**Background**

A contract moulder builds and maintains its own production machines. It moulds plastic control knobs round knurled metal bushes. Today an operator sets each bush by hand, waits for the press and packs the knobs. The moulder wants an enclosed robot cell that sorts bushes from bulk, moulds the knobs round them and lays the knobs in trays. It will build 12 cells a year for its plants.

**Goals**

- Bushes are 8 mm across and 12 mm long, alike at both ends. Knobs are 24 mm across and 12 mm high; the bush stands 4 mm out of one face.
- Clamp force is 1,000 kN, because larger parts will follow.
- Opening, changing over and closing take at most 12 s per shot, without injection and cooling.
- The robot's payload is 6 kg.
- Trays measure 400 x 300 mm. One load takes at least 100 knobs.
- One person changes a tray stack of up to 50 kg without lifting it.
- The mould never closes on a missing or crooked bush.
- Motors, bearings, cylinders and controls are stock items that the plant's fitters can replace.

**Constraints**

- Floor space is 3.4 x 3.4 m with all doors shut, and clear height 3.8 m. The floor takes M12 anchors.
- The cell weighs at most 6.5 t.
- Supplies are 400 V three-phase through a 63 A inlet, air at 6 bar, and tempered water through G1/2 connections. The connected load is at most 28 kW.
- The cell stands in a moulding hall at 15 to 35 °C and runs two shifts.
- It meets ISO 20430 for the press and ISO 10218-2 for the robot cell. Openings in guards keep the distances of ISO 13857.

# The design

**A loose bush wants a level mould**

The bush has to stay where it is put until the mould closes. In a horizontal press it would need a spring or magnet in every cavity. With a vertical clamp it stands in a seat 4 mm deep and gravity holds it, so I clamp vertically.

With one lower mould, the press would wait while the robot unloads and loads. Two moulds on a slide need a loading place on each side. Two on a turntable come to the same place in turn, so I take a table of 1,160 mm with its moulds at a radius of 340 mm.

Four tie bars would put two through the table. I use three: two behind the table, and one through its centre as the pivot. A cylinder below the bed pulls the platen down. Its 250 mm bore gives 49,090 mm² x 21 N/mm² = 1,031 kN. The front bar takes 190/(190 + 340) of 1,000 kN, or 358 kN; on about 4,100 mm² of M76 x 4 thread that is 87 N/mm². Four bronze pads under the clamping station carry the force at 1,000,000/(4 x 4,007) = 62 N/mm², so the table's pivot doesn't have to.

The steel table weighs about 620 kg, and with its moulds has some 110 kg m² of inertia. Reaching 72°/s in 0.25 s takes 550 N m, and friction on the greased pads perhaps 500 more. The gearmotor gives 9.5 x 35 x 150/32 x 0.9 = 1,400 N m through a toothed belt. A pin with a tapered nose then fixes each station.

The pump has two stages. A regenerative circuit closes the clamp at 160 l/min over the rod's 25,450 mm², or 105 mm/s, and high pressure comes only at the end. That keeps the pump at 15 kW. Heaters add 4.9 kW, the table 2, the arm 1.55, the lift 0.75 and the controls 0.4: 24.6 kW in all.

**Three places at one height**

I set the tray at 1,380 mm, the bush pick-up at 1,397 mm and the mould face at 1,457 mm. With so little difference in height, a SCARA arm does the work. A six-axis arm would need more room under the press guard for tilting that I don't use, and a gantry would have to bridge that guard.

The links are 450 and 400 mm long. The farthest working position, with the cups over the open mould, lies 813 mm from the stand, inside the 850 mm reach. The payload of 6 kg gives 4.3 kg m² at full reach, and I estimate 9 more for the links and the tool. The shoulder's 200 N m peak brings that to 350°/s in 0.4 s. The vertical screw has a lead of 20 mm, so 0.64 N m gives 2π x 0.64/0.02 = 201 N before losses, against 59 N for the payload and some 15 N for tool and screw.

The tool has two bush holders in one row and two suction cups in another, 100 mm apart. The arm can therefore bring bushes and remove knobs in one visit. A camera over this station checks the bushes before the table turns.

**Sorting bushes and stacking trays**

Hand-filled bush trays would bring the operator back, and picking from a heap by camera is slow for a part this plain. A vibrating bowl suits it. The last ledge narrows to 5.5 mm: a bush lying along the rail has its centre 4 mm out and stays, while one lying across has it 6 mm out and falls. A strip 9.5 mm above the ledge sweeps off those standing 12 mm high. A bent tube then turns the bushes upright, and a sliding block sets out one at a time.

A trolley brings the trays, because a fixed shelf would mean lifting 50 kg. Forks raise the stack on a ball screw. The load and a 14 kg carriage need 630 N; the motor gives 2.4 x 2π x 0.9/0.01 = 1,357 N. The lift stops at many heights, so it needs a servo. The shuttle that carries the top tray to the nest has only two ends, so an air cylinder of 25 mm bore does, with 295 N.

Full trays go up to two latches above the stack. A latched tray stands 89 mm above the forks' highest position. At 26 mm a tray, four must stay below as a base. Ten trays therefore give six to fill, with 20 pockets each.

**Building twelve a year**

Nothing here pays for hard tooling. Frames are sawn steel tube and channel, welded and powder coated. Skins are laser-cut and folded sheet. Bed, table and platen are cut from plate bought ground flat. The arm's links are milled aluminium, with bores that centre the reducers. Only three pieces get a form of their own: the bowl, spun in stainless steel over a mandrel, the trays, vacuum formed in ABS, and the press's clear canopy, bent hot. Windows are polycarbonate.

Motors, reducers, guides, cylinders, the injection unit and the control gear are bought. A flexible conduit of 23 mm bore arches from the arm's stand to the outer link, with three motor leads and four vacuum tubes. The table's water hoses lie in two loops that roll with its half turn, which is why it turns back instead of going on round.

The tower comes first: frame, lift, cabinet, shuttle, then skin. In the press, the power pack is lowered in before the deck is screwed on, so it also comes out that way. The clamp unit follows, then the guards. The arm is built from the base up and set on its stand whole, and the fence closes before the feed track is pushed through it.

**People outside**

Mesh up to 2,080 mm closes the gap between tower and press towards the feeder, with a clear liner where the arm works close behind it. The press's rear opening is too near the platen for a light curtain, so a fixed pane closes it. Doors and gate have guard locks, and the stops are wired in two channels. A spring-applied lock rated at 50 kN grips the front tie bar; I estimate the moving clamp at under 2 t, or 20 kN.

**Against the brief**

- Clamp force: met at the cylinder, 1,031 kN. Fatigue of the tie bars' threads and of the welds in platen and crosshead has to be worked out.
- Changeover: two strokes of 385 mm at 105 mm/s, 2.75 s for the table and 0.4 s for its pin make 10.5 s. Slowing at the ends will add to that; to be tested against 12 s.
- Payload of 6 kg: the shoulder's and the vertical screw's drives bear it; the elbow's and the wrist's are still to be calculated; the wrist's bearings are to be tested at full speed. The suction cups are sized for knobs only.
- Tray load: met, 120 knobs. That is only 60 shots, and changing the trolley stops the cell because its door is locked.
- Stack of 50 kg: met for the lift. The lift arm sees 500 N x 311 mm / 8,630 mm³ = 18 N/mm² in bending, and 9 N/mm² in twist. Each latch may carry 250 N of a tall full stack: to be checked against its cylinder's rated side load, then tested.
- Bush check: to be tested.
- Stock items: met for motors, cylinders and controls. Missed for the table's bronze pads and the tie bars' cast-iron bushes, which have to be turned. The bushes must take stock wrapped liners of 90 mm bore, and catalogue bronze slide plates must replace the pads; their size has to be worked out for the clamp force, and the bed needs new holes for them.
- Floor: met, 2.95 x 3.04 m over handles and plug. Height: met, 3.41 m with the nozzle lifted.
- Mass: the press's thick plates weigh 2.9 t, its bought units 1.5 t, its frame, skins and moulds about 0.7 t, the rest 0.7 t. That makes 5.8 t against 6.5 t; to be weighed.
- Connected load: not shown yet, 26.7 kW by estimate. The 24.6 kW are rated output, and the motors' losses come on top: at about 90% efficiency their 19.3 kW draw 21.4 kW. If the motors reach only 86%, the load is 27.7 kW. Barrel heaters of 7 kW would make 29.7 kW against 28 kW, so I take 4 kW, at the cost of a longer warm-up and perhaps of melt for the larger parts. That stays open until the moulder names their shot weight. The motors' data sheets must settle the efficiency, and the draw is still to be measured.
- Safety standards: met at the vents beside the clamp. The rearmost lies 196 mm across and 80 mm along from the middle of the crosshead's round end, whose radius is 100 mm. That leaves √(196² + 80²) - 100 = 112 mm to the moving steel. Slots 16 mm wide would need at least 120 mm by ISO 13857, so they are 10 mm wide, which needs 80 mm. The rest is to be assessed.
- Supplies and anchors: met, with a 63 A inlet, 6 bar air unit, G1/2 water block and holes for M12.
- Hall and two shifts: not shown; cabinet heat at 35 °C and the life of wearing parts need calculating.
- Knob: the cavities measure 24 x 12 mm; the plastic's shrinkage must be added before release.

Other weak spots are mine too. A knob under the raised cups clears the mould face by only 5 mm, so the arm's bounce needs a sum. The arm could reach fence, tower and press, and relies on the drive's safely limited positions to stay off them; these must allow for its stopping distance. The ends of the two lower ramps in the bowl stand free of its wall and may ring, and then need a stay. The trolley's push bar is low, because it has to pass under the fixed front panel; a folding one is still to be drawn.

**Still open**

The model below doesn't show these changes yet:

- Slide plates: hold up release, because the bed is drilled for them.
- Liners in the tie bars' bushes: hold up release, because the bushes are bored for them.
- Shrinkage in the mould cavities: holds up release, because the cavities are cut larger for it.
- Folding push bar: can follow after release, because the low one moves the trolley too.

design.py (build123d, millimetres) builds the pieces and their assembly, and ends with product, the parts list, where each made piece names the folder of its shop programs. Its other words: bodies: what moves as one, the first standing still; joins: how the copies of a body hold; joints: a tree, each at 0 in the pose drawn; stops: copies that meet at the end of a range; couples: gears, screws, belts and cables; followers: pushed along until they touch; springs: their two ends; cables: drawn only; order: each copy with the way it comes from, and how far; show: about six seconds of the product at work; carries: the load of its use; yearly: how many are made in a year; spec: the ratings, loads, sizes and flows of such a product; drives: what moves each axis; tools: tool points with their payload; unit: two parts of one bought reducer or screw; tolerances: datums, sizes and fits that matter, by piece. Part 1 of 8:

FILE: design.py
"""Insert-moulding cell: rotary-table press, SCARA arm, bowl feeder, fence, and a tray magazine with its trolley."""
from functools import cache
from itertools import accumulate, product as combinations
from math import acos, asin, atan2, copysign, cos, degrees, dist, pi, radians, sin, tan
from typing import NamedTuple

from build123d import *


def span(middle, size):
    return middle - size / 2, middle + size / 2


def rise(start, size):
    return tuple(sorted((start, start + size)))


def both(value, middle=0):
    return middle - value, middle + value


def grid(xs, ys, zs):
    return list(combinations(*[v if isinstance(v, (tuple, list, range)) else [v] for v in (xs, ys, zs)]))


def polar(r, angle, centre=(0, 0)):
    return centre[0] + r * cos(radians(angle)), centre[1] + r * sin(radians(angle))


def circle_of(r, count, z, start=0, centre=(0, 0)):
    return [(*polar(r, start + 360 * k / count, centre), z) for k in range(count)]


def facing(point, way):
    return Plane(point, z_dir=way).location


def on(frame, *points):
    return [(frame * Pos(point)).position for point in points]


X, Y, Z = Vector(1, 0, 0), Vector(0, 1, 0), Vector(0, 0, 1)

# Stock, and standard parts
TUBE, WALL = 50.8, 3  # frame tube
INCH = 25.4
PANEL_T, COVER_T, SHEET_T, PANE_T = 1.52, 1.9, 3.04, 4.76
T6, T10, T13, T16, T19 = 6.35, 9.53, 12.7, 15.88, 19.05  # plate
T32, T38, T51, T76, T102 = 31.75, 38.1, 50.8, 76.2, 101.6
PITCH = {4: 0.7, 5: 0.8, 6: 1, 8: 1.25, 10: 1.5, 12: 1.75, 16: 2, 20: 2.5}
CLEARANCE = {4: 4.5, 4.8: 5.5, 5: 5.5, 6: 6.6, 8: 9, 10: 11, 12: 13.5, 16: 17.5, 20: 22}
CAP_HEAD = {4: 7, 5: 8.5, 6: 10, 8: 13, 10: 16, 12: 18, 16: 24, 20: 30}
BUTTON_HEAD = {4: 7.6, 5: 9.5, 6: 10.5, 8: 14}
HEXAGON = {4: (7, 3.2), 6: (10, 5.2), 8: (13, 6.8), 12: (18, 10.8), 16: (24, 14.8), 20: (30, 18)}  # across flats, nut height
CAP, BUTTON, SUNK, BOLT, GRUB, TAPPING = "ISO4762", "ISO7380", "ISO10642", "ISO4017", "ISO4026", "TAPPING"
SCREW_HEADS = {CAP: "Cap", BUTTON: "Button", SUNK: "Countersunk"}
PRESS_FIT, BEARING_FIT, FLOAT_FIT, GLUE_FIT, SLIP_FIT, LEAD_IN = 0.02, 0.01, 0.02, 0.04, 0.06, 0.5
SLOT_PLAY = 1  # each way, along the slot for the second dowel of a pair
EDGE_BREAK = 0.3  # the cut edges of metal sheet and plate are sanded off by this much; they are drawn square

# Tower. Its middle is the origin; the doors face +x.
TOWER_X, TOWER_Y, SKIRT, TOWER_TOP = 380, 470, 75, 2100
CORNER_W, CORNER_CHAMFER, CORNER_RETURN, CORNER_BEND, CORNER_PROUD, SEAM = 120, 50, 25, 3, 3, 2
FRONT_GAP, SIDE_GAP, COVER_BLOCK_Z, COVER_SCREW_Z = 38.1, 50.8, (101, 177), (116, 162)  # blocks behind the covers
POST_X, POST_Y = TOWER_X - COVER_T - FRONT_GAP - TUBE / 2, TOWER_Y - COVER_T - SIDE_GAP - TUBE / 2
IN_X, IN_Y = POST_X - TUBE / 2, POST_Y - TUBE / 2
FRAME_FOOT, FRAME_TOP, TOP_RAIL_H = SKIRT + PANEL_T, TOWER_TOP - PANEL_T, 76.2
SIDE_W, FRONT_W = TOWER_X - CORNER_W - SEAM, TOWER_Y - CORNER_W - SEAM  # half widths of the panels
PANEL_LIP, SIDE_LIP, FRONT_LIP, SIDE_SCREW_X, RAIL_SCREW_Y = 20, 95, 76, 190, 170
COVER_SCREW_IN, CAP_SCREW_IN = TOWER_Y - POST_Y, 104  # from the outer corner
FIXED_PANEL_Z, DOOR_Z, LOWER_DOOR_Z, BACK_PANEL_Z = (822, 1148), (1152, TOWER_TOP), (100, 815), (1620, TOWER_TOP)
DOOR_WINDOW, DOOR_CLIP = ((-243, 243), (1248, 1986)), (102, 90, 25)
SIDE_WINDOW_Z, SIDE_WINDOW_END = 1091, [(-138, 818), (-102, 840), (-56, 846), (52, 890), (138, 887)]
PANE_LAP, STUD_LAP = 27, 14
HINGE_Z, HINGE_H, HINGE_W, HINGE_T, KNUCKLE_D = (1980, 1285, 703, 208), 80, 39, 10, 13
HANDLE_Y, HANDLE_Z, HANDLE_L, HANDLE_POSTS, HANDLE_OUT = 297, 1365, 400, 168, 40
LOCK_Z, LOCK_DEPTH, LOCK_H, LOCK_T = (HANDLE_Z, 670, 270), 80, 120, 34
FOOT_D, FOOT_STUD, PLUG, PLUG_H = 115, 16, 44.45, 16
LAMP_IN, LAMP_D, LAMP_STEM, LAMP_LEVELS = (48, 42), 68, 26, (2208, 2241, 2299, 2351, 2419)
STOP_Z, BUTTON_Z, BUTTON_THREAD = 1199, (1141, 1082, 1023), 22
MID_RAIL_Z, NEAR_BAR_Z, GUIDE_PLATE = (1212, 1490), 1535, ((112, 220), (150, 1540))
CABINET_X, CABINET_Y, CABINET_Z, CABINET_LIP = (-378, -170), (-330, 290), (FRAME_FOOT + TUBE, 770), 25
ROOF_ENTRY, BACK_ENTRY, BUSH_HOLE, SENSOR_LEADS = ((-275, -205), (-300, 260)), ((-200, 200), (150, 190)), 13, grid(GUIDE_PLATE[0][1] - 45, IN_Y, (1180, 1300))
VALVE_RAIL_Y, VALVE_RAIL_X, VALVE_RAIL_Z = -260, (-700, -160), 950
DIN_Z, DIN_Y, DRIVE_Z = (660, 500), (-300, 260), 320
GEAR_Y, STOP_W = -270, 10  # where each row of control gear starts
GEAR = [{"Breakers": (108, 85, 75), "Contactor": (90, 80, 90), "Power supply": (60, 124, 117)},
        {"Safety controller": (45, 100, 120), "PLC": (200, 100, 75), "Terminals": (240, 60, 48)}]  # width, height, depth
DOCK_RAIL_X, DOCK_LOCK_Y, DOCK_X = -115, -170, (-40, 240)
CORNERS = [Pos(sx * TOWER_X, sy * TOWER_Y) * Rot(0, 0, turn) for sx, sy, turn in ((1, -1, 270), (1, 1, 0), (-1, 1, 90), (-1, -1, 180))]
CAP_PLACES = [Pos(sx * TOWER_X, sy * TOWER_Y, FRAME_TOP + SHEET_T / 2) * Rot(*turn) for sx, sy, turn in ((1, -1, (180, 0, 0)), (1, 1, (0, 0, 0)), (-1, 1, (0, 180, 0)), (-1, -1, (0, 0, 180)))]
POSTS = [Pos(sx * POST_X, sy * POST_Y) for sx, sy in ((1, -1), (1, 1), (-1, 1), (-1, -1))]
SIDES = [Location(), Rot(0, 0, 180)]
HINGES = [Pos(TOWER_X + HINGE_T, -FRONT_W - SEAM / 2, z) for z in HINGE_Z]
LOCKS = [Pos(TOWER_X - t - T6, IN_Y, z) for t, z in zip((PANEL_T, T6, T6), LOCK_Z)]
LAMP = Pos(TOWER_X - LAMP_IN[0], LAMP_IN[1] - TOWER_Y, FRAME_TOP + SHEET_T)
BUTTONS = [Pos(TOWER_X - CORNER_CHAMFER / 2, TOWER_Y - CORNER_CHAMFER / 2, z) * Rot(0, 0, 45) * Rot(0, 90, 0) for z in (STOP_Z, *BUTTON_Z)]
DIN_RAILS = [Pos(CABINET_X[0] + COVER_T, 0, z) for z in DIN_Z]
DRIVES = [Pos(CABINET_X[0] + COVER_T, y, DRIVE_Z) for y in (190, 0, -200)]
GEAR_EDGES = [list(accumulate((size[0] for size in row.values()), initial=GEAR_Y)) for row in GEAR]
GEAR_PLACES = {name: rail * Pos(0, y + size[0] / 2) for rail, row, edges in zip(DIN_RAILS, GEAR, GEAR_EDGES) for (name, size), y in zip(row.items(), edges)}
END_STOPS = [rail * Pos(0, y) for rail, edges in zip(DIN_RAILS, GEAR_EDGES) for y in (edges[0] - STOP_W / 2, edges[-1] + STOP_W / 2)]
VALVES = [Pos(x, VALVE_RAIL_Y, VALVE_RAIL_Z + TUBE) for x in (-270, -590)]

# Trays and trolley
TRAY_X, TRAY_Y, TRAY_H, TRAY_T, TRAY_RIM, TRAY_FLANGE, TRAY_DRAFT, TRAYS_LIFTED = 300, 400, 26, 2, 14, 10, 10, 9
POCKET_D, POCKET_X, POCKET_Y = (40, 34), (-105, -45, 15, 75), (-140, -70, 0, 70, 140)
NOTCH_X, NOTCH_DEPTH, NOTCH_PIN = 105, 8, 5.25  # the pin's distance from the notch's tip
STACK_X, NEST_X = 110, -540
TROLLEY_X, TROLLEY_Y, TROLLEY_TOP, TROLLEY_SIDE = (-75, 305), 240, 660, 38.1
CASTOR_H, WHEEL_D, WHEEL_W, CASTOR_TRAIL, CASTOR_X, CASTOR_Y = 120, 100, 32, 42, (-8, 251), 165
DECK_Z = CASTOR_H + T6
PUSH_BAR, TROLLEY_SHEET_Z, TROLLEY_WINDOW, TROLLEY_CLIP = (340, 745), (172, 655), ((-100, 100), (215, 622)), (50, 50, 18)
REST_Y, GUIDE_TOP, GUIDE_PLAY, GUIDE_W, GUIDE_FLARE = 150, 600, 2, 32, (30, 20)  # the flare's length and angle

# Lift
LIFT_LOW, LIFT_STROKE, FORK_Z, FORK_Y, FORK_W, ARM_X = 190, 1190, 850, 90, 38.1, -100
PICK_Z = LIFT_LOW + LIFT_STROKE
RAIL_PITCH, RAIL_END = 60, 20
RAIL_20, RAIL_15 = (20, 17.5, 5, 9, 44, 30, 77.5), (15, 15, 4, 9.7, 34, 28, 61)  # width, height, screw, floor; block width, top, length
MAST_X, LIFT_RAIL_Z, LIFT_RAIL_L, BLOCK_Z = (-255, -111), 160, 1600, (50, 290)
SEAT_Y = IN_Y - T13
CARRIAGE_Y, CARRIAGE_X, CARRIAGE_Z = SEAT_Y - RAIL_20[5], (-283, -62), (-52, 335)
LIFT_SCREW_XY, LIFT_SCREW_D, LIFT_LEAD, JOURNAL_D = (sum(MAST_X) / 2, 378), 25, 10, 20
NUT_D, NUT_FLANGE, NUT_L, NUT_BLOCK_Z, NUT_BLOCK_W = 40, (62, 12), 70, (150, 190), 70
BUFFER_H, BUFFER_X, BUFFER_IN = 24, 22, 11  # the buffers land on the screw plates, between the slot and the screw heads
SCREW_PLATE_Z, LANTERN_W, LANTERN_H, LANTERN_BOLTS, FOOT_BLOCK_H = (301, 1595), 88.9, 108, 32, 25
BEARING_6004, BEARING_7204 = (27, 42, 12), (28.6, 47, 14)  # shoulder of the inner ring, outside, width
SERVO_130, SERVO_80, SERVO_60 = (130, 110, 40, 145, 14), (80, 70, 19, 90, 10), (60, 50, 14, 70, 8)  # flange, spigot, shaft, bolt circle, flange thickness
LIFT_MOTOR_L, SHAFT_80, SHAFT_60 = 160, 35, 30
CARRIAGE = Pos(0, 0, FORK_Z)
LIFT_RAILS = [Plane((x, SEAT_Y, LIFT_RAIL_Z), (0, 0, 1), (0, -1, 0)).location for x in MAST_X]
LIFT_BLOCKS = [rail * Pos(FORK_Z + z - LIFT_RAIL_Z) for rail in LIFT_RAILS for z in BLOCK_Z]
SCREW_FOOT, SCREW_HEAD = Pos(*LIFT_SCREW_XY, SCREW_PLATE_Z[0]), Pos(*LIFT_SCREW_XY, SCREW_PLATE_Z[1] + T13)
LIFT_NUT = Pos(*LIFT_SCREW_XY, FORK_Z + NUT_BLOCK_Z[0])
LIFT_MOTOR = SCREW_HEAD * Pos(0, 0, LANTERN_H) * Rot(0, 0, -90) * Rot(180, 0, 0)
LIMITS = [Pos(MAST_X[1] + TUBE / 2, POST_Y, z) for z in (LIFT_LOW + CARRIAGE_Z[0] + 12, PICK_Z + CARRIAGE_Z[1] - 12)]
STACK_SENSORS = [Pos(GUIDE_PLATE[0][0] + 25, IN_Y - T6, z) for z in (LIFT_LOW + 35, PICK_Z + TRAY_RIM + 5)]

# Shuttle and nest
BEAM_Y, BEAM_WALL, BEAM_X, BEAM_Z = -270, 4.8, (-830, 302), (FIXED_PANEL_Z[1] - PANEL_T, FIXED_PANEL_Z[1] - PANEL_T + T102)
SHUTTLE_STROKE, SHUTTLE_RAIL_X, SHUTTLE_RAIL_L, SHUTTLE_BLOCK_X, SHUTTLE_L = STACK_X - NEST_X, -740, 1000, 120, 320
SHUTTLE_Z = BEAM_Z[1] + RAIL_15[5]
RODLESS_W, RODLESS_Z, RODLESS_END, SLIDER_L = 40, (1226, 1262), 101, 100
RODLESS_Y = BEAM_Y - TUBE / 2 - RODLESS_W / 2
SHUTTLE_SIDE_Y, RING_Z, RING_X, RING_Y, RING_PLAY = -299, PICK_Z + 50, 195, 295, 5
GRIP_STROKE, GRIPPER, FINGER_Y, FINGER_REACH, FINGER_L, FINGER_W = 20, (64, 53, 30), 208, 22, 260, 50
LEDGE_Z, LATCH_Z, LATCH_BRACKET_W = PICK_Z + TRAY_RIM - RING_Z, NEAR_BAR_Z - T16, 72
NEST_PLAY, NEST_FLANGE, CHAIN_GUIDE = 3, 130, ((-340, -50), (1262, 1400))
LOOP_X, LOOP_Y, LOOP_Z = (NEST_X + STACK_X) / 2, -330, (1305, 1375)
SHUTTLE = Pos(NEST_X, 0)
SHUTTLE_RAIL = Pos(SHUTTLE_RAIL_X, BEAM_Y, BEAM_Z[1])
SHUTTLE_BLOCKS = [Pos(x, BEAM_Y, BEAM_Z[1]) for x in both(SHUTTLE_BLOCK_X, NEST_X)]
GRIPPERS = [SHUTTLE * Rot(0, 0, turn) * Pos(0, FINGER_Y, RING_Z) for turn in (180, 0)]
LATCHES = [Pos(STACK_X, 0) * Rot(0, 0, turn) * Pos(0, FINGER_Y, LATCH_Z) for turn in (180, 0)]
FINGERS = GRIPPERS + [latch * Pos(0, GRIP_STROKE) for latch in LATCHES]
CASTORS = [Pos(x, y, CASTOR_H) for x in CASTOR_X for y in both(CASTOR_Y)]

# Bowl feeder, about the middle of its pedestal on the floor
FEEDER = Pos(-548, -622)
PEDESTAL_FOOT, ANCHORS, ANCHOR_HOLE, PEDESTAL_TOP, PEDESTAL_HEAD, GUSSET = 260, 100, 14, 1025, 230, (70, 140, 16)
LEVEL_Z, LEVEL_W, LEVEL_CLIP, LEVEL_STUDS, LEVEL_STUD_L = 1085, 300, 35, (70, 98), 120
MOUNT_D, MOUNT_H, MOUNT_R, MOUNT_ANGLE = 40, 40, 122, -35
DRIVE_COVER_D, COVER_SEAM, CARRIER_D, CARRIER_Z = 296, 0.3, 250, 1326
FEEDER_BASE_Z = LEVEL_Z + INCH + MOUNT_H
BOWL_Z, BOWL_BEND = CARRIER_Z + T19, 3
BOWL_STEPS = [(150, 0), (150, 52), (170, 59), (170, 89), (185, 94), (185, 133)]  # radius, height
RAMP_T, RAMP_LAP, STRIP, WIPER_YAW = 3, 18, (45, 12), 21
RAMPS = [(0, 6.2, 69, 300, 15.875), (2, 64, 103.4, 150, 19.05), (4, 99, 134.6, 180, 14.287)]  # step of the bowl, start height, end height, degrees, width
INSERT_D, INSERT_L = 8, 12  # a knurled bush, alike at both ends
LANE_W, LANE_RAIL, EXIT_ANGLE, EXIT_R, TONGUE = 8.6, 6, 157, 40, 20
LEDGE_W, LEDGE_ANGLE, NARROW_W, NARROW_ANGLES, WIPER_ANGLE = 14, 50, 5.5, (16, 32), 46  # the angles count back from the exit
LANE_R, RIM_Z = BOWL_STEPS[-1][0] - COVER_T - LANE_W / 2, BOWL_Z + BOWL_STEPS[-1][1]
PACKS, PACK_R, PACK_LEAN, LEAF, SHIM_T, LEAF_BOLT = 5, 105, 20, (25, 136, 2.28), 0.76, 56
MAGNET, MAGNET_GAP, COIL_LEAD, BOWL_TWIST = (90, 60), 1.2, (-20, 68), 0.2
TRACK_HEADING, TRACK_SLOPE, TRACK_L, TRACK_W, TRACK_GAP, GROOVE, TRACK_SENSOR_X = 108, 8, 324, 38.1, 2.5, (9, 6), 24
VIBRATOR_X, VIBRATOR_H, VIBRATOR_W, VIBRATOR_SEAT = (180, 320), 55, 63.5, 257
CHUTE_D, CHUTE_WALL, CHUTE_R, CHUTE_LEGS, SHEAR_GAP = 12.7, 1.2, 25, (12, 16), 0.5
SHEAR_L, SHEAR_Z, SHEAR_POCKET, SHELF_EDGE, HOLDER_D = 40, (6.5, 6.5 + INCH), 30, 36, 12.7
PACK_H = CARRIER_Z - FEEDER_BASE_Z - T38
PACK_HALF = LEAF[2] + SHIM_T / 2
PACK_PLACES = [FEEDER * Rot(0, 0, 360 * k / PACKS) * Pos(PACK_R, 0, CARRIER_Z - PACK_H / 2) for k in range(PACKS)]
PACK_ENDS = PACK_PLACES + [pack * Rot(180, 0, 0) for pack in PACK_PLACES]
LEAF_ENDS = [end * Rot(-PACK_LEAN, 0, 0) * Pos(0, 0, -LEAF_BOLT) for end in PACK_ENDS]
LANE = FEEDER * Pos(0, 0, RIM_Z) * Rot(0, 0, EXIT_ANGLE)
TRACK_PLAN = FEEDER * Rot(0, 0, EXIT_ANGLE) * Pos(LANE_R + EXIT_R, 0) * Rot(0, 0, TRACK_HEADING - EXIT_ANGLE) * Pos(TONGUE + TRACK_GAP, -EXIT_R)
TRACK = TRACK_PLAN * Pos(0, 0, RIM_Z + SHEET_T + GROOVE[1] - 0.5) * Rot(0, TRACK_SLOPE, 0)
CHUTE = TRACK * Pos(TRACK_L + 1, 0, CHUTE_D / 2 - CHUTE_WALL - GROOVE[1] - 0.3)
DROP = CHUTE * Pos(CHUTE_LEGS[0], 0, -CHUTE_R) * Rot(0, -TRACK_SLOPE, 0) * Pos(CHUTE_R, 0, -CHUTE_LEGS[1] - SHEAR_GAP)  # the shear's top, under the chute
SHELF = DROP * Pos(0, 0, -SHEAR_Z[1])
PICK = DROP * Pos(0, GRIP_STROKE)
ESCAPEMENT = SHELF * Pos(0, GRIP_STROKE - SHEAR_POCKET) * Rot(180, 0, 0)

# Fence. Its far run leaves the arm's inner link its whole swing
FENCE_TUBE, FENCE_WALL, FENCE_H, FENCE_SCREW_Z, MESH = 19.05, 1.5, 1905, (200, 1700), (21, 100, 3)
NEAR_POST, NEAR_FENCE_Z, FAR_FENCE_Z, POST_PROUD = (-866, -368), 175, 108, 8
FAR_POST_X, FAR_POST_Y = (-1325, -585), (487, 945)
GATE_GAP, GATE_HINGE_Z, GATE_LOCK_Z, GATE_HANDLE_Z, STILE = 3, (400, 1750), 1350, 1050, T38
NEAR_W, FAR_W, RETURN_W = -TOWER_X - NEAR_POST[0] - TUBE / 2, FAR_POST_X[1] - FAR_POST_X[0] - TUBE - 2 * GATE_GAP, FAR_POST_Y[1] - FAR_POST_Y[0] - TUBE
TRACK_GATE, TRACK_SLOT = ((62, 103), 1275), ((50, 96), (1272, 1294))  # in the mesh: between these wires and from this height; in the liner
LINER_Z, LINER_SCREW_Z = (970, FENCE_H - 5), (1000, 1430, 1870)
FAR_POSTS = [Pos(x, y) for x in FAR_POST_X for y in FAR_POST_Y]
FENCES = [(Pos(NEAR_POST[0] + TUBE / 2, NEAR_POST[1], NEAR_FENCE_Z), NEAR_W),
          *[(Pos(x, FAR_POST_Y[0] + TUBE / 2, FAR_FENCE_Z) * Rot(0, 0, 90), RETURN_W) for x in FAR_POST_X]]
FENCE_EDGES = [edge for place, width in FENCES for edge in (place, place * Pos(width, 0) * Rot(0, 0, 180))]
GATE = FAR_POSTS[3] * Pos(-TUBE / 2 - GATE_GAP, (TUBE - FENCE_TUBE) / 2, FAR_FENCE_Z) * Rot(0, 0, 180)
GATE_HINGES = [FAR_POSTS[3] * Pos(-(TUBE + GATE_GAP) / 2, TUBE / 2 + HINGE_T, z) * Rot(0, 0, 90) for z in GATE_HINGE_Z]
GATE_LOCK = FAR_POSTS[1] * Pos(TUBE / 2, TUBE / 2 - STILE - T6, GATE_LOCK_Z) * Rot(0, 0, 90)
GATE_HANDLE = FAR_POSTS[1] * Pos(TUBE / 2 + GATE_GAP + STILE / 2, TUBE / 2, GATE_HANDLE_Z) * Rot(0, 0, 90)
FILLER_X, FILLER_FACE = (FAR_POST_X[1] - TUBE / 2, 15 - TOWER_X), FAR_POST_Y[0] - TUBE / 2
ISOLATOR, FILLER_STOP = [Pos(-495, FILLER_FACE, z) * Rot(-90, 0, 0) for z in (1150, 1350)]

# SCARA arm and its stand
STAND, STAND_W, STAND_FOOT, STAND_TOP, BASE_PLATE, BASE_BOLTS = Pos(-775, 400), 152.4, 296, 1219, 200, 82
BASE_D, BASE_BORE, BASE_PILOT, BASE_H, BASE_FLANGE_D, BASE_FLANGE_T, BASE_SCREW_R = 177.8, 139.7, 142, 210, 196.85, 20, 80
REDUCER_32 = (138, 25, 113, 80, 62, 62.5, 27.5, 100)  # flange, its height, body, output, height, radius of the case's and the output's screws, spigot
REDUCER_25 = (107, 20, 86, 63, 52, 48, 21, 80)
J1_RATIO, J2_RATIO, PILOT_H, SPIGOT_H = 50, 50, 2, 3
LINK_1, LINK_1_R, LINK_1_H, J2_SEAT_Z, LINK_POCKET, LID_L = 450, (72, 68), 60, 39, (95, 350), 309
LINK_2, LINK_2_R, LINK_2_FLOOR, LINK_2_H, LINK_2_WALL, HOOD_Z = 400, 64, 14, 30, 6, (4, 200)
J1_MOTOR_L, J2_MOTOR_L, J3_MOTOR_L, J4_MOTOR_L, J4_SHAFT, J3_MOTOR_X, J4_MOTOR_X = 125, 105, 110, 110, 50, 261, 166
ARM_DECK_Z, SPACERS, J3_BELT_Z, J4_BELT_Z, BELT_T = 72, grid((105, 320), both(49), 0), (53, 68), (32, 46), 1.5
J3_PULLEY, J4_PULLEYS = (50, 32), ((31, 20), (93, 60))  # diameter, teeth
QUILL_D, QUILL_Z, QUILL_LEAD, J3_STROKE, SCREW_NUT_TOP = 20, (-30, 414), 20, 300, 105
HUB_D, HUB_Z, TOOL_TIP, HOLDER_R, TOOL_ROW = 42, (-35, -5), -125, 35, 50
J1_MIDDLE, J1_RANGE, J2_RANGE, J4_RANGE = 208, 130, 145, 360
STOP_R, STOP_D, STOP_H, STOP_STUD, STOP_STUD_L, LUG = (82, 66), (24, 20), (58, 28), (16, 8), (19, 14), 10  # the hard stops of J1 and J2
J1_POSE, J2_POSE, J4_POSE = 94, -78, 110
ARM_BASE = STAND * Pos(0, 0, STAND_TOP)
J1_MOTOR, J1_REDUCER = ARM_BASE * Pos(0, 0, BASE_H), ARM_BASE * Pos(0, 0, BASE_H + BASE_FLANGE_T)
J1_OUTPUT = J1_REDUCER * Rot(0, 0, J1_MIDDLE + J1_POSE)
INNER = J1_OUTPUT * Pos(0, 0, REDUCER_32[4] - PILOT_H)
J2_OUTPUT = INNER * Pos(LINK_1, 0, J2_SEAT_Z + REDUCER_25[4]) * Rot(180, 0, 0)
OUTER = INNER * Pos(LINK_1, 0, J2_SEAT_Z + REDUCER_25[4]) * Rot(0, 0, J2_POSE)
J2_REDUCER, J2_MOTOR = OUTER * Rot(180, 0, 0), OUTER * Pos(0, 0, LINK_2_FLOOR) * Rot(180, 0, 0)
J3_MOTOR, J4_MOTOR = [OUTER * Pos(x, 0, ARM_DECK_Z + T10) * Rot(0, 0, 180) * Rot(180, 0, 0) for x in (J3_MOTOR_X, J4_MOTOR_X)]
WRIST = OUTER * Pos(LINK_2, 0)
QUILL = WRIST * Rot(0, 0, J4_POSE)
ROLLER_D, ECCENTRIC, IDLERS = 32, 3, ((85, 33), (40, 21))  # from their motors, where the rollers pull the belts tight; the eccentrics move them either way
TENSIONERS = [OUTER * Pos(x, 0, ARM_DECK_Z) * Pos(idler) for x, idler in zip((J3_MOTOR_X, J4_MOTOR_X), IDLERS)]
STOP_ANGLES = [reach + 2 * degrees(asin((d + CAP_HEAD[LUG]) / 4 / r)) for reach, d, r in zip((J1_RANGE, J2_RANGE), STOP_D, STOP_R)]
J1_STOPS = [J1_REDUCER * Rot(0, 0, angle) * Pos(STOP_R[0], 0) for angle in both(STOP_ANGLES[0], J1_MIDDLE)]
J2_STOPS = [INNER * Pos(LINK_1, 0, LINK_1_H) * Rot(0, 0, angle) * Pos(STOP_R[1], 0) for angle in both(STOP_ANGLES[1])]
ARM_DOWEL, TOOL_SCREW_R = (5, 12), 16.5
ARM_DOWELS = [*[output * Pos(*polar(size[6], 30), size[4]) for output, size in ((J1_OUTPUT, REDUCER_32), (J2_OUTPUT, REDUCER_25))], QUILL * Pos(TOOL_SCREW_R, 0, HUB_Z[0])]
TOOL_SPOTS = [(x, y) for y in both(TOOL_ROW) for x in both(HOLDER_R)]  # two holders, two cups
TOOLS = [QUILL * Pos(x, y) * Rot(0, 0, degrees(atan2(y, x))) for x, y in TOOL_SPOTS]
GLAND_Z, J1_LEAD_D, CONDUIT_X, CONDUIT_D, CONDUIT_THREAD, CONDUIT_AT = 50, 11, 80, (23, 28), 32, (128, 66)  # the conduit's bore and outside
BASE_GLAND = ARM_BASE * Pos(BASE_D / 2, 0, GLAND_Z) * Rot(0, 90, 0)
CONDUIT_FOOT, HOOD_GLAND = ARM_BASE * Pos(*CONDUIT_AT, -8), OUTER * Pos(CONDUIT_X, 0, HOOD_Z[1])
BIN = ((-65, 65), (STAND_W / 2 + 10, 370), (1000, 1110))

# Press, about its middle plane
PRESS = Pos(-1538, 0)
PRESS_X, PRESS_REAR, PRESS_FRONT, RIM, RIM_PROUD, DECK_TOP = 646, -1900, 450, 88.9, 12, 1180
CHANNEL_Z, CHANNEL_W, PRESS_WALL, BED_POST_L = (82, 82 + T102), 50.8, 4.8, 152.4
FACE_X, FACE_REAR, FACE_FRONT = PRESS_X - RIM_PROUD, PRESS_REAR + RIM_PROUD, PRESS_FRONT - RIM_PROUD
BAY_Z, BED_REAR, BED_POST_Y = (CHANNEL_Z[1], DECK_TOP - RIM), -854, (-846, FACE_FRONT - BED_POST_L)
PRESS_FOOT_X, PRESS_FOOT_Y, PRESS_FOOT_PLATE, PRESS_RIB_Y = 660, (-1795, -795, 130), ((570, 700), (-70, 70)), 56
SKIN_Z, SKIN_SCREW_Z, SIDE_SKIN_Y, REAR_SKIN_X = (188, 1089), (BAY_Z[0] + T38 / 2, 645, BAY_Z[1] - T38 / 2), (-1812, -818), 612
SILL_Y, VENT_SILL_Y = (FACE_REAR + T102 + BED_POST_Y[0]) / 2, (sum(BED_POST_Y) + BED_POST_L) / 2
SIDE_SKIN_SPOTS = grid(FACE_X + COVER_T, (-1802, -829), SKIN_SCREW_Z) + grid(FACE_X + COVER_T, SILL_Y, SKIN_SCREW_Z[::2])
SIDE_PORT, REAR_PORT, REAR_SLIT, HATCH = ((-1631, -1286), (702, 1023)), ((85, 412), (705, 1024)), ((-44, 24), (958, 995)), ((-494, -232), (723, 983))
REAR_SLOT, REAR_ARCH = ((-499, -444), (532, 659)), ((450, 543), (209, 403))
VENT_Y, VENT_PITCH, VENTS, VENT_Z, DECK_SLOT = -615, 45.5, 6, (450, 630), ((408, 540), (-1460, -950))
DECK, FOOT_NOTCH = ((-600, 600), (-1878, BED_REAR - 3)), (678, 22)
SWITCHGEAR_X, SWITCHGEAR_Y, SWITCHGEAR_Z, SOCKET = (-PRESS_X, -932), (-1905, -1000), (210, 1202), (-728, 555)
PACK_Y, BEARER_Y, PACK_X = (-1700, -1050), (-1650, -1100), 450
BED_TOP, GUARD_TOP, GUARD_OPENING, GUARD_LIP, GUARD_SEAM = DECK_TOP + T102, 2090, 358, 30, -785
ARM_GATE, GUARD_DOOR, GUARD_WINDOW, GUARD_SLOT, GUARD_POST_Y = (-340, 2050), ((-783, -397), (1300, 2020)), ((-732, -440), (1330, 1962)), ((-208, -173), (1599, 1736)), -134
GUARD_MIDDLE, GUARD_POST_Z = (BED_TOP + GUARD_TOP) / 2, (BED_TOP + 2 * COVER_T + 1, GUARD_TOP - 2 * COVER_T - 1)
GUARD_VENTS, SIGHT_Y, CORNER_SCREW_Z = ((-560, -495), (1302, 1349), 10), -259, both(260, GUARD_MIDDLE)
FRONT_GUARD, CANOPY_Y, STAY_TOP, REAR_PANE_SCREW_Z = ((-612, 190), (BED_TOP, 1890)), -20, 1850, (*both(345, GUARD_MIDDLE), GUARD_MIDDLE)
TABLE_Y, TABLE_D, TABLE_Z, STATION_R = -170, 1160, 1311, 340
TABLE_TOP, CLAMP_Y = TABLE_Z + T76, TABLE_Y - STATION_R
RING_TEETH, PINION_TEETH, BELT_PITCH, PINION_R, PINION_ANGLE, TABLE_BELT_T, TABLE_BELT_W = 150, 32, 20, 585, 137, 4, 25
TABLE_MOTOR_L, TABLE_SHAFT, MOTOR_PLATE_D, BELT_TAKE_UP, PAD_D, PAD_R, PAD_ANGLES = 420, TABLE_Z - 1 - DECK_TOP + T13, 230, 7, 76.2, 535, (-45, 0, 40, 82, 187, 225)
RING_D, PINION_D = (round(teeth * BELT_PITCH / pi - 2.4, 1) for teeth in (RING_TEETH, PINION_TEETH))
TOOTH_GAP = (10.5, 5, 25, 2.5)  # AT20: width at the floor, depth, flank angle, radius at the floor
TIE_BARS, TIE_D, TIE_THREAD, TIE_TOP, TIE_NUT = [(-385, -700), (385, -700), (0, TABLE_Y)], 90, 76, 2242, (130, 110)
BUSH_D, BUSH_FLANGE, BUSH_H, HUB_FLANGE, HUB_LINER = 120, (168, 15), 134, (200, 12), (125, 80)
MOULD, CAVITY, CLAMP_STROKE, GUIDE_D, GUIDE_X, NOZZLE_D, RUNNER_POCKET = (250, 146, 70), (24, 6), 385, 16, 105, 12.5, (132, 40, 30)
CAVITY_DRAFT, GATE_D, AIR_GAP, GUIDE_BUSH, DOWEL, DOWEL_SEAT = (1, 8), 8, 2, (22, 36), (8, 24), 14  # the draft in the lower and the upper half
WATER_D, WATER_PORT, WATER_Y, WATER_Z, WATER_R, HOSE_D, ELBOW = 12.5, 14, 30, 52, (130, 240), 10, (20, 12)  # the elbow's leg and height
WATER_LOOP_ANGLE = 50  # where each loop under the table turns back, from its port in the bed
INDEX_R, INDEX_STROKE, LOCK_D, LOCK_L, LOCK_BOLT_R = 390, 30, (170, 250), 230, 105
EJECTOR_PLATE, EJECT_STROKE, PIN_L, ROD_D, ROD_STROKE = (96, 40), 12, 60, 20, 100
SPRING_WIRE, SPRING_D, SPRING_COILS, SPRING_FREE, SPRING_SEAT = 1.6, 14, 10, 50, 55
BULKHEAD = ((-560, 560), (190, 715))
SWITCHGEAR_ENTRY, SWITCHGEAR_DUCT = ((-1600, -1320), (935, 1015)), ((-760, -690), (-1250, -1050))
PRESS_STOP = PRESS * Pos(-790, SWITCHGEAR_Y[1] - COVER_T, 1100) * Rot(-90, 0, 0)
PRESS_SWITCH = PRESS * Pos(SWITCHGEAR_X[1] - COVER_T, -1300, 590) * Rot(0, -90, 0)
PLATEN_Z, RAM_D, RAM_BOLT_R, CYLINDER_STROKE = TABLE_TOP + 2 * MOULD[2] + CLAMP_STROKE, 180, 60, 400  # the piston has 15 left when the mould is shut
CYLINDER_FOOT = DECK_TOP - CYLINDER_STROKE - 93
CROSSHEAD_TOP, CROSSHEAD_H, CROSSHEAD_R, WELD_LEDGE = CYLINDER_FOOT - 5, T76 + 2 * T38, (165, 100), 15  # the radii at the hub and at the ends
CROSSHEAD_Z = CROSSHEAD_TOP - CROSSHEAD_H
PLATEN_TOP = PLATEN_Z + T51 + T76 + T38
PLATEN_PLAN, PLATEN_POCKET = [(470, -800), (470, -420), (100, -70)], [(47, -800), (47, -610), (310, -610), (310, -745), (341, -800)]
COLUMN_X, COLUMN_D, COLUMN_TOP, SOCKET_H, BARREL_D, MANIFOLD = 350, 69.85, 3020, 145, 60, ((-64, -700), 63.5, 108)
COLUMN_PIN, PLATEN_PIN = (16, PLATEN_TOP + 40), (200, -271)
INJECTOR_HEAD, NOZZLE_STROKE, CARRIAGE_BORE, CARRIAGE_ROD = (2780, 2910), 100, 63, 36
CAMERA_TILT, HOSE_HOLE, BED_HOLE, CORE_HOLE = 21, (-495, -600), 124, 96  # a flame cuts no hole under 1.2 x the plate
TABLE = PRESS * Pos(0, TABLE_Y)
TIES = [PRESS * Pos(spot) for spot in TIE_BARS]
TABLE_MOTOR = TABLE * Rot(0, 0, PINION_ANGLE) * Pos(PINION_R, 0, DECK_TOP - T13) * Rot(0, 0, 180)
CLAMP = PRESS * Pos(0, CLAMP_Y)
EJECTOR = TABLE * Pos(0, STATION_R, DECK_TOP)
INDEX = TABLE * Pos(INDEX_R, 0, DECK_TOP)
LOWER_MOULDS = [TABLE * Rot(0, 0, a) * Pos(0, -STATION_R, TABLE_TOP) for a in (0, 180)]
UPPER_MOULD = CLAMP * Pos(0, 0, PLATEN_Z) * Rot(0, 180, 0)
MOULDS = [*LOWER_MOULDS, UPPER_MOULD]
PADS = [TABLE * Rot(0, 0, a) * Pos(PAD_R, 0, BED_TOP) * Rot(0, 0, 110) for a in PAD_ANGLES] + [CLAMP * Pos(x, y, BED_TOP) * Rot(0, 0, a) for x, a in ((-75, 160), (75, 20)) for y in (-35, 45)]
GREASE_Z, GREASE_HOLES = 21, [pad * Pos(60 if k < len(PAD_ANGLES) else 170, 0) for k, pad in enumerate(PADS)]
BASE_DOWELS = [ARM_BASE * facing((side * BASE_BOLTS, side * -58, 0), -Z) for side in (1, -1)]
BUSH_DOWELS = [tie * facing((0, y, BED_TOP), -Z) for tie in TIES for y in both(73)]
HUB_DOWELS = [TABLE * facing(spot, -Z) for spot in circle_of(90, 2, TABLE_TOP, 45)]
MOULD_DOWELS = [mould * facing((side * 75, side * 52, 0), -Z) for mould in MOULDS for side in (1, -1)]

# Water elbows: four on each mould, of which the first two feed it; then those of the table and of the bed, above and below
MOULD_PORTS = [mould * Rot(0, 0, turn) * Plane((x, y, WATER_Z), Y * x * -y, X * x).location for mould, turn in zip(MOULDS, (0, 0, 180)) for x in both(MOULD[0] / 2) for y in both(WATER_Y)]
TABLE_PORTS = [TABLE * Rot(0, 0, a) * Plane((0, -WATER_R[0], z), leg, out).location for z, leg, out in ((TABLE_TOP, -X, Z), (TABLE_Z, X, -Z)) for a in (0, 180)]
BED_PORTS = [*[TABLE * Rot(0, 0, a) * Plane((WATER_R[1], 0, BED_TOP), Y, Z).location for a in (0, 180)], *[TABLE * Plane((x, 0, DECK_TOP), Y, -Z).location for x in both(WATER_R[1])[::-1]]]
WATER_BLOCK, GREASE_PUMP = [PRESS * Pos(x, FACE_FRONT + COVER_T, z) * Rot(-90, 0, 0) for x, z in ((-130, 850), (-340, 980))]
STAYS = [PRESS * Pos(x, PRESS_FRONT) for x in (-520, 120)] + [PRESS * Pos(-PRESS_X, y) * Rot(0, 0, 90) for y in (-400, 350)]
PRESS_FEET = [PRESS * Pos(0, y) * Rot(0, 0, a) for a in (0, 180) for y in PRESS_FOOT_Y]
PRESS_SIDES = [PRESS, PRESS * Pos(-2 * FACE_X - COVER_T, 0)]
GUARD_CORNERS = [PRESS, PRESS * Pos(0, 0, BED_TOP + GUARD_TOP) * Rot(0, 180, 0)]
PANE_ANGLES = [corner * Pos(GUARD_OPENING + COVER_T + WALL, BED_REAR + GUARD_LIP + WALL) * Rot(0, 0, 180) for corner in GUARD_CORNERS]
CAMERA = PRESS * Pos(0, PRESS_FRONT - GUARD_LIP - 8, FRONT_GUARD[1][1]) * Rot(-CAMERA_TILT, 0, 0) * Pos(0, -75)

# An earth screw each for the cabinet, the tower's frame, the arm's stand, the switchgear and the press's frame
EARTHS = [Plane(spot, tail, out).location for spot, tail, out in (
    ((CABINET_X[0] + COVER_T, -305, 580), Y, X), ((-228, VALVE_RAIL_Y + TUBE / 2, VALVE_RAIL_Z + TUBE / 2), -Z, Y), (STAND.position + Vector(STAND_W / 2, 0, 280), -Z, X),
    (PRESS.position + Vector(-PRESS_X - COVER_T, -1120, 850), -Y, -X), (PRESS.position + Vector(-450, BED_REAR - 2, BAY_Z[1]), -Y, -Z))]

WAYS = {"x": X, "y": Y, "z": Z}
HOME, CUT, ADD = Location(), Mode.SUBTRACT, Mode.ADD


class Screws(NamedTuple):
    """Like screws: the way they go in and the spots where their heads bear, in each of the frames."""
    standard: str
    d: float
    length: float
    way: Vector
    spots: list
    frames: list = [HOME]
    others: list = []

    def also(self, way, spots):
        """More of them, which go in another way."""
        return self._replace(others=[(spot, way) for spot in spots])

    def seats(self, frames=None):
        return [frame * facing(spot, -way) for frame in frames or self.frames for spot, way in [(spot, self.way) for spot in self.spots] + self.others]


def oblong(u, v, r=0):
    return [(u[0], v[0], r), (u[1], v[0], r), (u[1], v[1], r), (u[0], v[1], r)]


def clipped(u, v, du, dv, r):
    """A window with two opposite corners clipped and the others round."""
    return [(u[0], v[0], r), (u[1] - du, v[0], r), (u[1], v[0] + dv, r), (u[1], v[1], r), (u[0] + du, v[1], r), (u[0], v[1] - dv, r)]


def outline(corners):
    """A sketch through corners (u, v) or (u, v, radius)."""
    with BuildSketch(mode=Mode.PRIVATE) as sketch:
        Polygon(*[c[:2] for c in corners], align=None)
        for r in {c[2] for c in corners if len(c) > 2 and c[2]}:
            rounded = [c[:2] for c in corners if len(c) > 2 and c[2] == r]
            fillet([v for v in sketch.vertices() if any(dist((v.X, v.Y), c) < 1e-6 for c in rounded)], r)
    return sketch.sketch


def wrap(r0, r1, apart):
    """A sketch round two circles on the x axis: a link, or the path of a belt."""
    angle = degrees(acos((r0 - r1) / apart))
    with BuildSketch(mode=Mode.PRIVATE) as sketch:
        with BuildLine():
            near = ThreePointArc(polar(r0, angle), (-r0, 0), polar(r0, -angle))
            far = ThreePointArc(polar(r1, -angle, (apart, 0)), (apart + r1, 0), polar(r1, angle, (apart, 0)))
            Line(near @ 1, far @ 0)
            Line(far @ 1, near @ 0)
        make_face()
    return sketch.sketch


def folded(path, t, r=None):
    """The section of a sheet whose one face follows path, with its thickness on the left and bends of inner radius r."""
    r, points = r or t, [Vector(*p) for p in path]
    lefts = [Z.cross(b - a).normalized() for a, b in zip(points, points[1:])]
    face, back = [], []
    for point, before, after in zip(points, lefts[:1] + lefts, lefts + lefts[-1:]):
        turn = before.cross(after).Z
        inner = point + (before + after) * (t / (1 + before.dot(after)))
        radii = (0, 0) if abs(turn) < 1e-9 else (r + t, r) if turn > 0 else (r, r + t)
        face.append((point.X, point.Y, radii[0]))
        back.append((inner.X, inner.Y, radii[1]))
    return face + back[::-1]


# Features. Each adds to, or cuts from, the part that is being built.

def block(x, y, z, mode=ADD):
    with Locations(tuple(sum(s) / 2 for s in (x, y, z))):
        Box(*[abs(b - a) for a, b in (x, y, z)], mode=mode)


def slab(shape, axis, reach, mode=ADD):
    """Extrudes corners or a sketch, drawn on the other two axes, along this axis."""
    low, high = sorted(reach)
    plane = {"x": Plane.YZ.offset(low), "y": Plane.XZ.offset(-low), "z": Plane.XY.offset(low)}[axis]
    extrude(plane * (outline(shape) if isinstance(shape, list) else shape), high - low, dir=WAYS[axis], mode=mode)


def rods(d, spots, way, length, mode=ADD):
    with Locations(*[facing(spot, way) for spot in spots]):
        Cylinder(d / 2, length, align=(Align.CENTER, Align.CENTER, Align.MIN), mode=mode)


def drill(d, spots, way, depth):
    rods(d, spots, way, depth, CUT)


def blind(d, spots, way, depth):
    """Drilled holes that end in the drill's point of 118 degrees."""
    drill(d, spots, way, depth)
    with Locations(*[facing(Vector(spot) + way * depth, way) for spot in spots]):
        Cone(d / 2, 0, 0.3 * d, align=(Align.CENTER, Align.CENTER, Align.MIN), mode=CUT)


def disc(d, z, at=(0, 0), mode=ADD):
    rods(d, [(*at, min(z))], Z, max(z) - min(z), mode)


def turned(profile, mode=ADD):
    """Revolves a profile of (diameter, z) about the z axis."""
    revolve(Plane.XZ * outline([(p[0] / 2, *p[1:]) for p in profile]), Axis.Z, mode=mode)


def tube(x, y, z, axis, wall=WALL):
    """Rectangular tube along an axis, filling the box x, y, z."""
    sides = {"x": sorted(x), "y": sorted(y), "z": sorted(z)}
    reach = sides.pop(axis)
    slab(oblong(*sides.values(), 2 * wall), axis, reach)
    slab(oblong(*[(a + wall, b - wall) for a, b in sides.values()], wall), axis, reach, CUT)


def pan(normal, face, inward, u, v, t, flanges):
    """A sheet u by v with its outer face at face; flanges are the depths at low u, high u, low v and high v."""
    axes, sides, lips = [a for a in "xyz" if a != normal], (u, v), (flanges[:2], flanges[2:])

    def inset(k, by):
        return sides[k][0] + by * bool(lips[k][0]), sides[k][1] - by * bool(lips[k][1])

    slab(oblong(inset(0, 2 * t), inset(1, 2 * t)), normal, rise(face, inward * t))
    for k in (0, 1):
        (low, high), (first, last) = sides[k], lips[k]
        if first or last:
            path = [(low, first)] * bool(first) + [(low, 0), (high, 0)] + [(high, last)] * bool(last)
            corners = [(s, face + inward * depth, r) for s, depth, r in folded(path, t)]
            slab(corners if axes[k] < normal else [(b, a, r) for a, b, r in corners], axes[1 - k], inset(1 - k, 3 * t))


def screw_axes(name, place):
    """Where these screws stand: in their own frame, or in that of a piece at place."""
    return [place.inverse() * seat for seat in SCREWS[name].seats()] if place else SCREWS[name].seats([HOME])


def clear(*names, place=None, d=None):
    """Clearance holes for the screws named."""
    for name in names:
        screw = SCREWS[name]
        r = (d or CLEARANCE[screw.d]) / 2
        with Locations(*screw_axes(name, place)):
            Cylinder(r, screw.length, align=(Align.CENTER, Align.CENTER, Align.MAX), mode=CUT)
            if screw.standard == SUNK:
                head = 1.12 * screw.d
                Cone(r, head, head - r, align=(Align.CENTER, Align.CENTER, Align.MAX), mode=CUT)


def counterbore(name, depth):
    with Locations(*screw_axes(name, None)):
        Cylinder(CAP_HEAD[SCREWS[name].d] / 2 + 1, depth, align=(Align.CENTER, Align.CENTER, Align.MIN), mode=CUT)


def tap(*names, place=None, past=None):
    """Tapped holes for the screws named; they run past the tip by four pitches, or as far as given."""
    for name in names:
        screw = SCREWS[name]
        with Locations(*screw_axes(name, place)):
            Cylinder(screw.d / 2, screw.length + (4 * PITCH[screw.d] if past is None else past), align=(Align.CENTER, Align.CENTER, Align.MAX), mode=CUT)


def hexagon(across_flats, z, mode=ADD):
    slab([polar(across_flats / 2 / cos(radians(30)), 60 * k) for k in range(6)], "z", z, mode)


def pilot(d, z, at=(0, 0)):
    """A locating bore, with a lead-in at its mouth z[0]."""
    disc(d, z, at, CUT)
    with Locations(facing((*at, z[0]), Z * (z[1] - z[0]))):
        Cone(d / 2 + LEAD_IN, d / 2, LEAD_IN, align=(Align.CENTER, Align.CENTER, Align.MIN), mode=CUT)


def ream(d, frames, depth, place):
    """Holes for dowels: tight on the side that the frames point to, and for a negative depth a slip fit on the other."""
    with Locations(*[place.inverse() * frame * Pos(0, 0, depth / 2) for frame in frames]):
        Cylinder((d - PRESS_FIT if depth > 0 else d + SLIP_FIT / 2) / 2, abs(depth), mode=CUT)


def slot_plane(pair, place):
    """At the second of two dowels, in the frame of a piece at place, with x toward the first."""
    first, second = on(place.inverse(), *[frame.position for frame in pair])
    return Plane(second, first - second, Z)


def hole_and_slot(pair, depth, place):
    """Seats a piece on two dowels: a reamed hole locates it, and a slot that points at the hole keeps it from turning."""
    ream(DOWEL[0], pair[:1], -depth, place)
    with BuildSketch(slot_plane(pair, place), mode=Mode.PRIVATE) as slot:
        SlotCenterToCenter(2 * SLOT_PLAY, DOWEL[0] + SLIP_FIT / 2)
    extrude(slot.sketch, depth, mode=CUT)


# Screws on the arm, the feeder, the lift, the table and the clamp are set with thread locker, which is not drawn
# Covers that carry no load are screwed to tube walls and sheet of about half a diameter, where a maker might set rivet nuts
SCREWS = {
    "Cover screw": Screws(BUTTON, 6, 12, -Y, grid(-COVER_SCREW_IN, 0, COVER_SCREW_Z), CORNERS).also(-X, grid(0, -COVER_SCREW_IN, COVER_SCREW_Z)),
    "Cap screw": Screws(BUTTON, 6, 10, -Z, [(sx * (TOWER_X - CAP_SCREW_IN), sy * POST_Y, FRAME_TOP + SHEET_T) for sx, sy in ((1, -1), (1, 1), (-1, 1), (-1, -1))]),

    "Side panel screw": Screws(BUTTON, 6, 10, -Z, grid(both(SIDE_SCREW_X), -POST_Y, TOWER_TOP), SIDES).also(Z, grid(both(SIDE_SCREW_X), -POST_Y, SKIRT)),
    "Front panel screw": Screws(BUTTON, 6, 10, -Z, grid(POST_X, both(RAIL_SCREW_Y), FIXED_PANEL_Z[1])).also(Z, grid(POST_X, both(RAIL_SCREW_Y), FIXED_PANEL_Z[0])),
    "Back panel screw": Screws(BUTTON, 6, 10, -Z, grid(-POST_X, both(RAIL_SCREW_Y), TOWER_TOP)).also(Z, grid(-POST_X, both(RAIL_SCREW_Y), BACK_PANEL_Z[0])),
    "Hinge screw": Screws(BUTTON, 5, 8, X, grid(-HINGE_T - COVER_T, -21, both(22)), HINGES),
    "Door screw": Screws(BUTTON, 5, 8, X, grid(-HINGE_T - PANEL_T, 24, both(22)), HINGES[:2]),
    "Lower door screw": Screws(BUTTON, 5, 12, X, grid(-HINGE_T - T6, 24, both(22)), HINGES[2:]),
    "Handle screw": Screws(CAP, 6, 50, X, grid(TOWER_X - PANEL_T, HANDLE_Y, both(HANDLE_POSTS, HANDLE_Z))),
    "Lock screw": Screws(CAP, 5, 40, Y, grid(-60, -LOCK_T, both(40)), [*LOCKS, GATE_LOCK]),
    "Lock plate screw": Screws(BUTTON, 4, 12, -X, grid(2 * T6, -42, both(35)), LOCKS[1:]),
    "Lamp screw": Screws(BUTTON, 4, 10, -Z, grid(both(20.5), 0, 6), [LAMP]),
    "Cabinet screw": Screws(BUTTON, 6, 10, -Z, grid(-POST_X, both(RAIL_SCREW_Y), CABINET_Z[0] + COVER_T)).also(Z, grid(-POST_X, both(RAIL_SCREW_Y), CABINET_Z[1] - COVER_T)),
    "Cabinet lid screw": Screws(BUTTON, 4, 8, -X, grid(CABINET_X[1] + COVER_T, (CABINET_Y[0] + 50, CABINET_Y[1] - 50), (CABINET_Z[0] + 16, CABINET_Z[1] - 16))),
    "Top hat screw": Screws(BUTTON, 4, 8, -X, grid(1, (DIN_Y[0] + 12, DIN_Y[1] - 12), 0), DIN_RAILS),
    "End stop screw": Screws(GRUB, 4, 20, -X, [(21, 0, 0)], END_STOPS),
    "Drive screw": Screws(BUTTON, 4, 10, -X, grid(3, 0, both(105)), DRIVES),
    "Valve screw": Screws(BUTTON, 6, 12, -Z, grid(both(90), 0, 6), VALVES),
    "Lift rail screw": Screws(CAP, 5, 20, -Z, grid(range(RAIL_END + RAIL_PITCH, LIFT_RAIL_L, 2 * RAIL_PITCH), 0, RAIL_20[3]), LIFT_RAILS),
    "Carriage screw": Screws(CAP, 5, 18, -Z, grid(both(18), both(16), RAIL_20[5] + T13), LIFT_BLOCKS),
    "Nut block screw": Screws(CAP, 8, 25, Y, grid(both(24), CARRIAGE_Y - T13 - LIFT_SCREW_XY[1], 20), [LIFT_NUT]),
    "Ball nut screw": Screws(CAP, 6, 25, Z, circle_of(25.5, 4, -NUT_FLANGE[1], 45), [LIFT_NUT]),
    "Lantern screw": Screws(CAP, 8, 25, Z, grid(both(LANTERN_BOLTS), both(LANTERN_BOLTS), -T13), [SCREW_HEAD]),
    "Foot block screw": Screws(CAP, 8, 25, -Z, grid(both(LANTERN_BOLTS), both(LANTERN_BOLTS), T13), [SCREW_FOOT]),
    "Lift motor screw": Screws(CAP, 6, 20, Z, circle_of(SERVO_80[3] / 2, 4, -SERVO_80[4], 45), [LIFT_MOTOR]),
    "Limit screw": Screws(CAP, 4, 20, -X, grid(14, both(10), 0), LIMITS),
    "Sensor screw": Screws(CAP, 4, 25, Y, grid(0, -20, both(16)), STACK_SENSORS),
    "Shuttle rail screw": Screws(CAP, 4, 16, -Z, grid(range(RAIL_END, SHUTTLE_RAIL_L, RAIL_PITCH), 0, RAIL_15[3]), [SHUTTLE_RAIL]),
    "Shuttle block screw": Screws(CAP, 4, 14, -Z, grid(both(13), both(13), RAIL_15[5] + T10), SHUTTLE_BLOCKS),
    "Rodless screw": Screws(CAP, 5, 45, Y, grid((NEST_X - RODLESS_END + 12, STACK_X + RODLESS_END - 12), RODLESS_Y - RODLESS_W / 2, RODLESS_Z[0] + 8)),
    "Slider screw": Screws(CAP, 5, 16, -Z, grid(both(30), RODLESS_Y - 4, SHUTTLE_Z + T10), [SHUTTLE]),
    "Shuttle side screw": Screws(SUNK, 6, 20, Z, grid((-140, -70, 70, 140), SHUTTLE_SIDE_Y, SHUTTLE_Z), [SHUTTLE]),
    "Ring screw": Screws(SUNK, 6, 30, -Z, grid((-140, 0, 140), SHUTTLE_SIDE_Y, RING_Z + T16), [SHUTTLE]),
    "Gripper screw": Screws(SUNK, 5, 25, -Z, grid(both(12), 55, T16), [*GRIPPERS, *LATCHES, ESCAPEMENT]),
    "Finger screw": Screws(BUTTON, 4, 8, Y, grid(both(11), -SHEET_T, -14), FINGERS),
    "Finger pin": Screws(CAP, 4, 5, -Z, grid(both(NOTCH_X), TRAY_Y / 2 - NOTCH_DEPTH + NOTCH_PIN - FINGER_Y, LEDGE_Z), FINGERS),
    "Nest screw": Screws(SUNK, 6, 16, -Z, grid(both(50), both(50), PICK_Z - NEST_PLAY), [SHUTTLE]),
    "Castor screw": Screws(BOLT, 8, 12, Z, grid(both(22.5), both(30), -3), CASTORS),
    "Dock guide screw": Screws(SUNK, 6, 25, -Z, grid((DOCK_X[0] + 50, DOCK_X[1] - 50), TROLLEY_Y + 20, CABINET_Z[0] + T6 + T19), [Location(), Pos(sum(DOCK_X), 0) * Rot(0, 0, 180)]),
    "Dock lock screw": Screws(CAP, 5, 30, -Z, grid(DOCK_RAIL_X, both(16, DOCK_LOCK_Y), CABINET_Z[0] + 24)),
    "Mount screw": Screws(CAP, 8, 35, Z, circle_of(MOUNT_R, 3, LEVEL_Z, MOUNT_ANGLE), [FEEDER]),
    "Block bolt": Screws(BOLT, 8, 45, -Z, [(0, 20, T32 - PACK_H / 2)], PACK_ENDS),
    "Leaf bolt": Screws(BOLT, 8, 20, Y, [(0, -PACK_HALF - 4, 0)], LEAF_ENDS),
    "Magnet screw": Screws(CAP, 8, 20, -Z, grid(both(56), 0, FEEDER_BASE_Z + T38 + 6), [FEEDER]),
    "Armature screw": Screws(SUNK, 6, 30, -Z, grid(both(30), 0, BOWL_Z), [FEEDER]),
    "Bowl bolt": Screws(BOLT, 12, 20, -Z, [(0, 0, BOWL_Z + COVER_T + 2.5)], [FEEDER]),
    "Drive cover screw": Screws(BUTTON, 5, 10, -X, [(DRIVE_COVER_D / 2, 0, FEEDER_BASE_Z + 22)], [FEEDER * Rot(0, 0, a) for a in (222, 342, 102)]),
    "Track screw": Screws(SUNK, 5, 20, -Z, grid((VIBRATOR_X[0] + 15, VIBRATOR_X[1] - 28), both(12), 0), [TRACK]),
    "Vibrator screw": Screws(CAP, 5, 20, -Z, grid(VIBRATOR_SEAT, both(25), 12 - T13 - VIBRATOR_H), [TRACK]),
    "Track sensor screw": Screws(CAP, 4, 20, -Z, grid(TRACK_SENSOR_X, both(13), 12), [TRACK]),
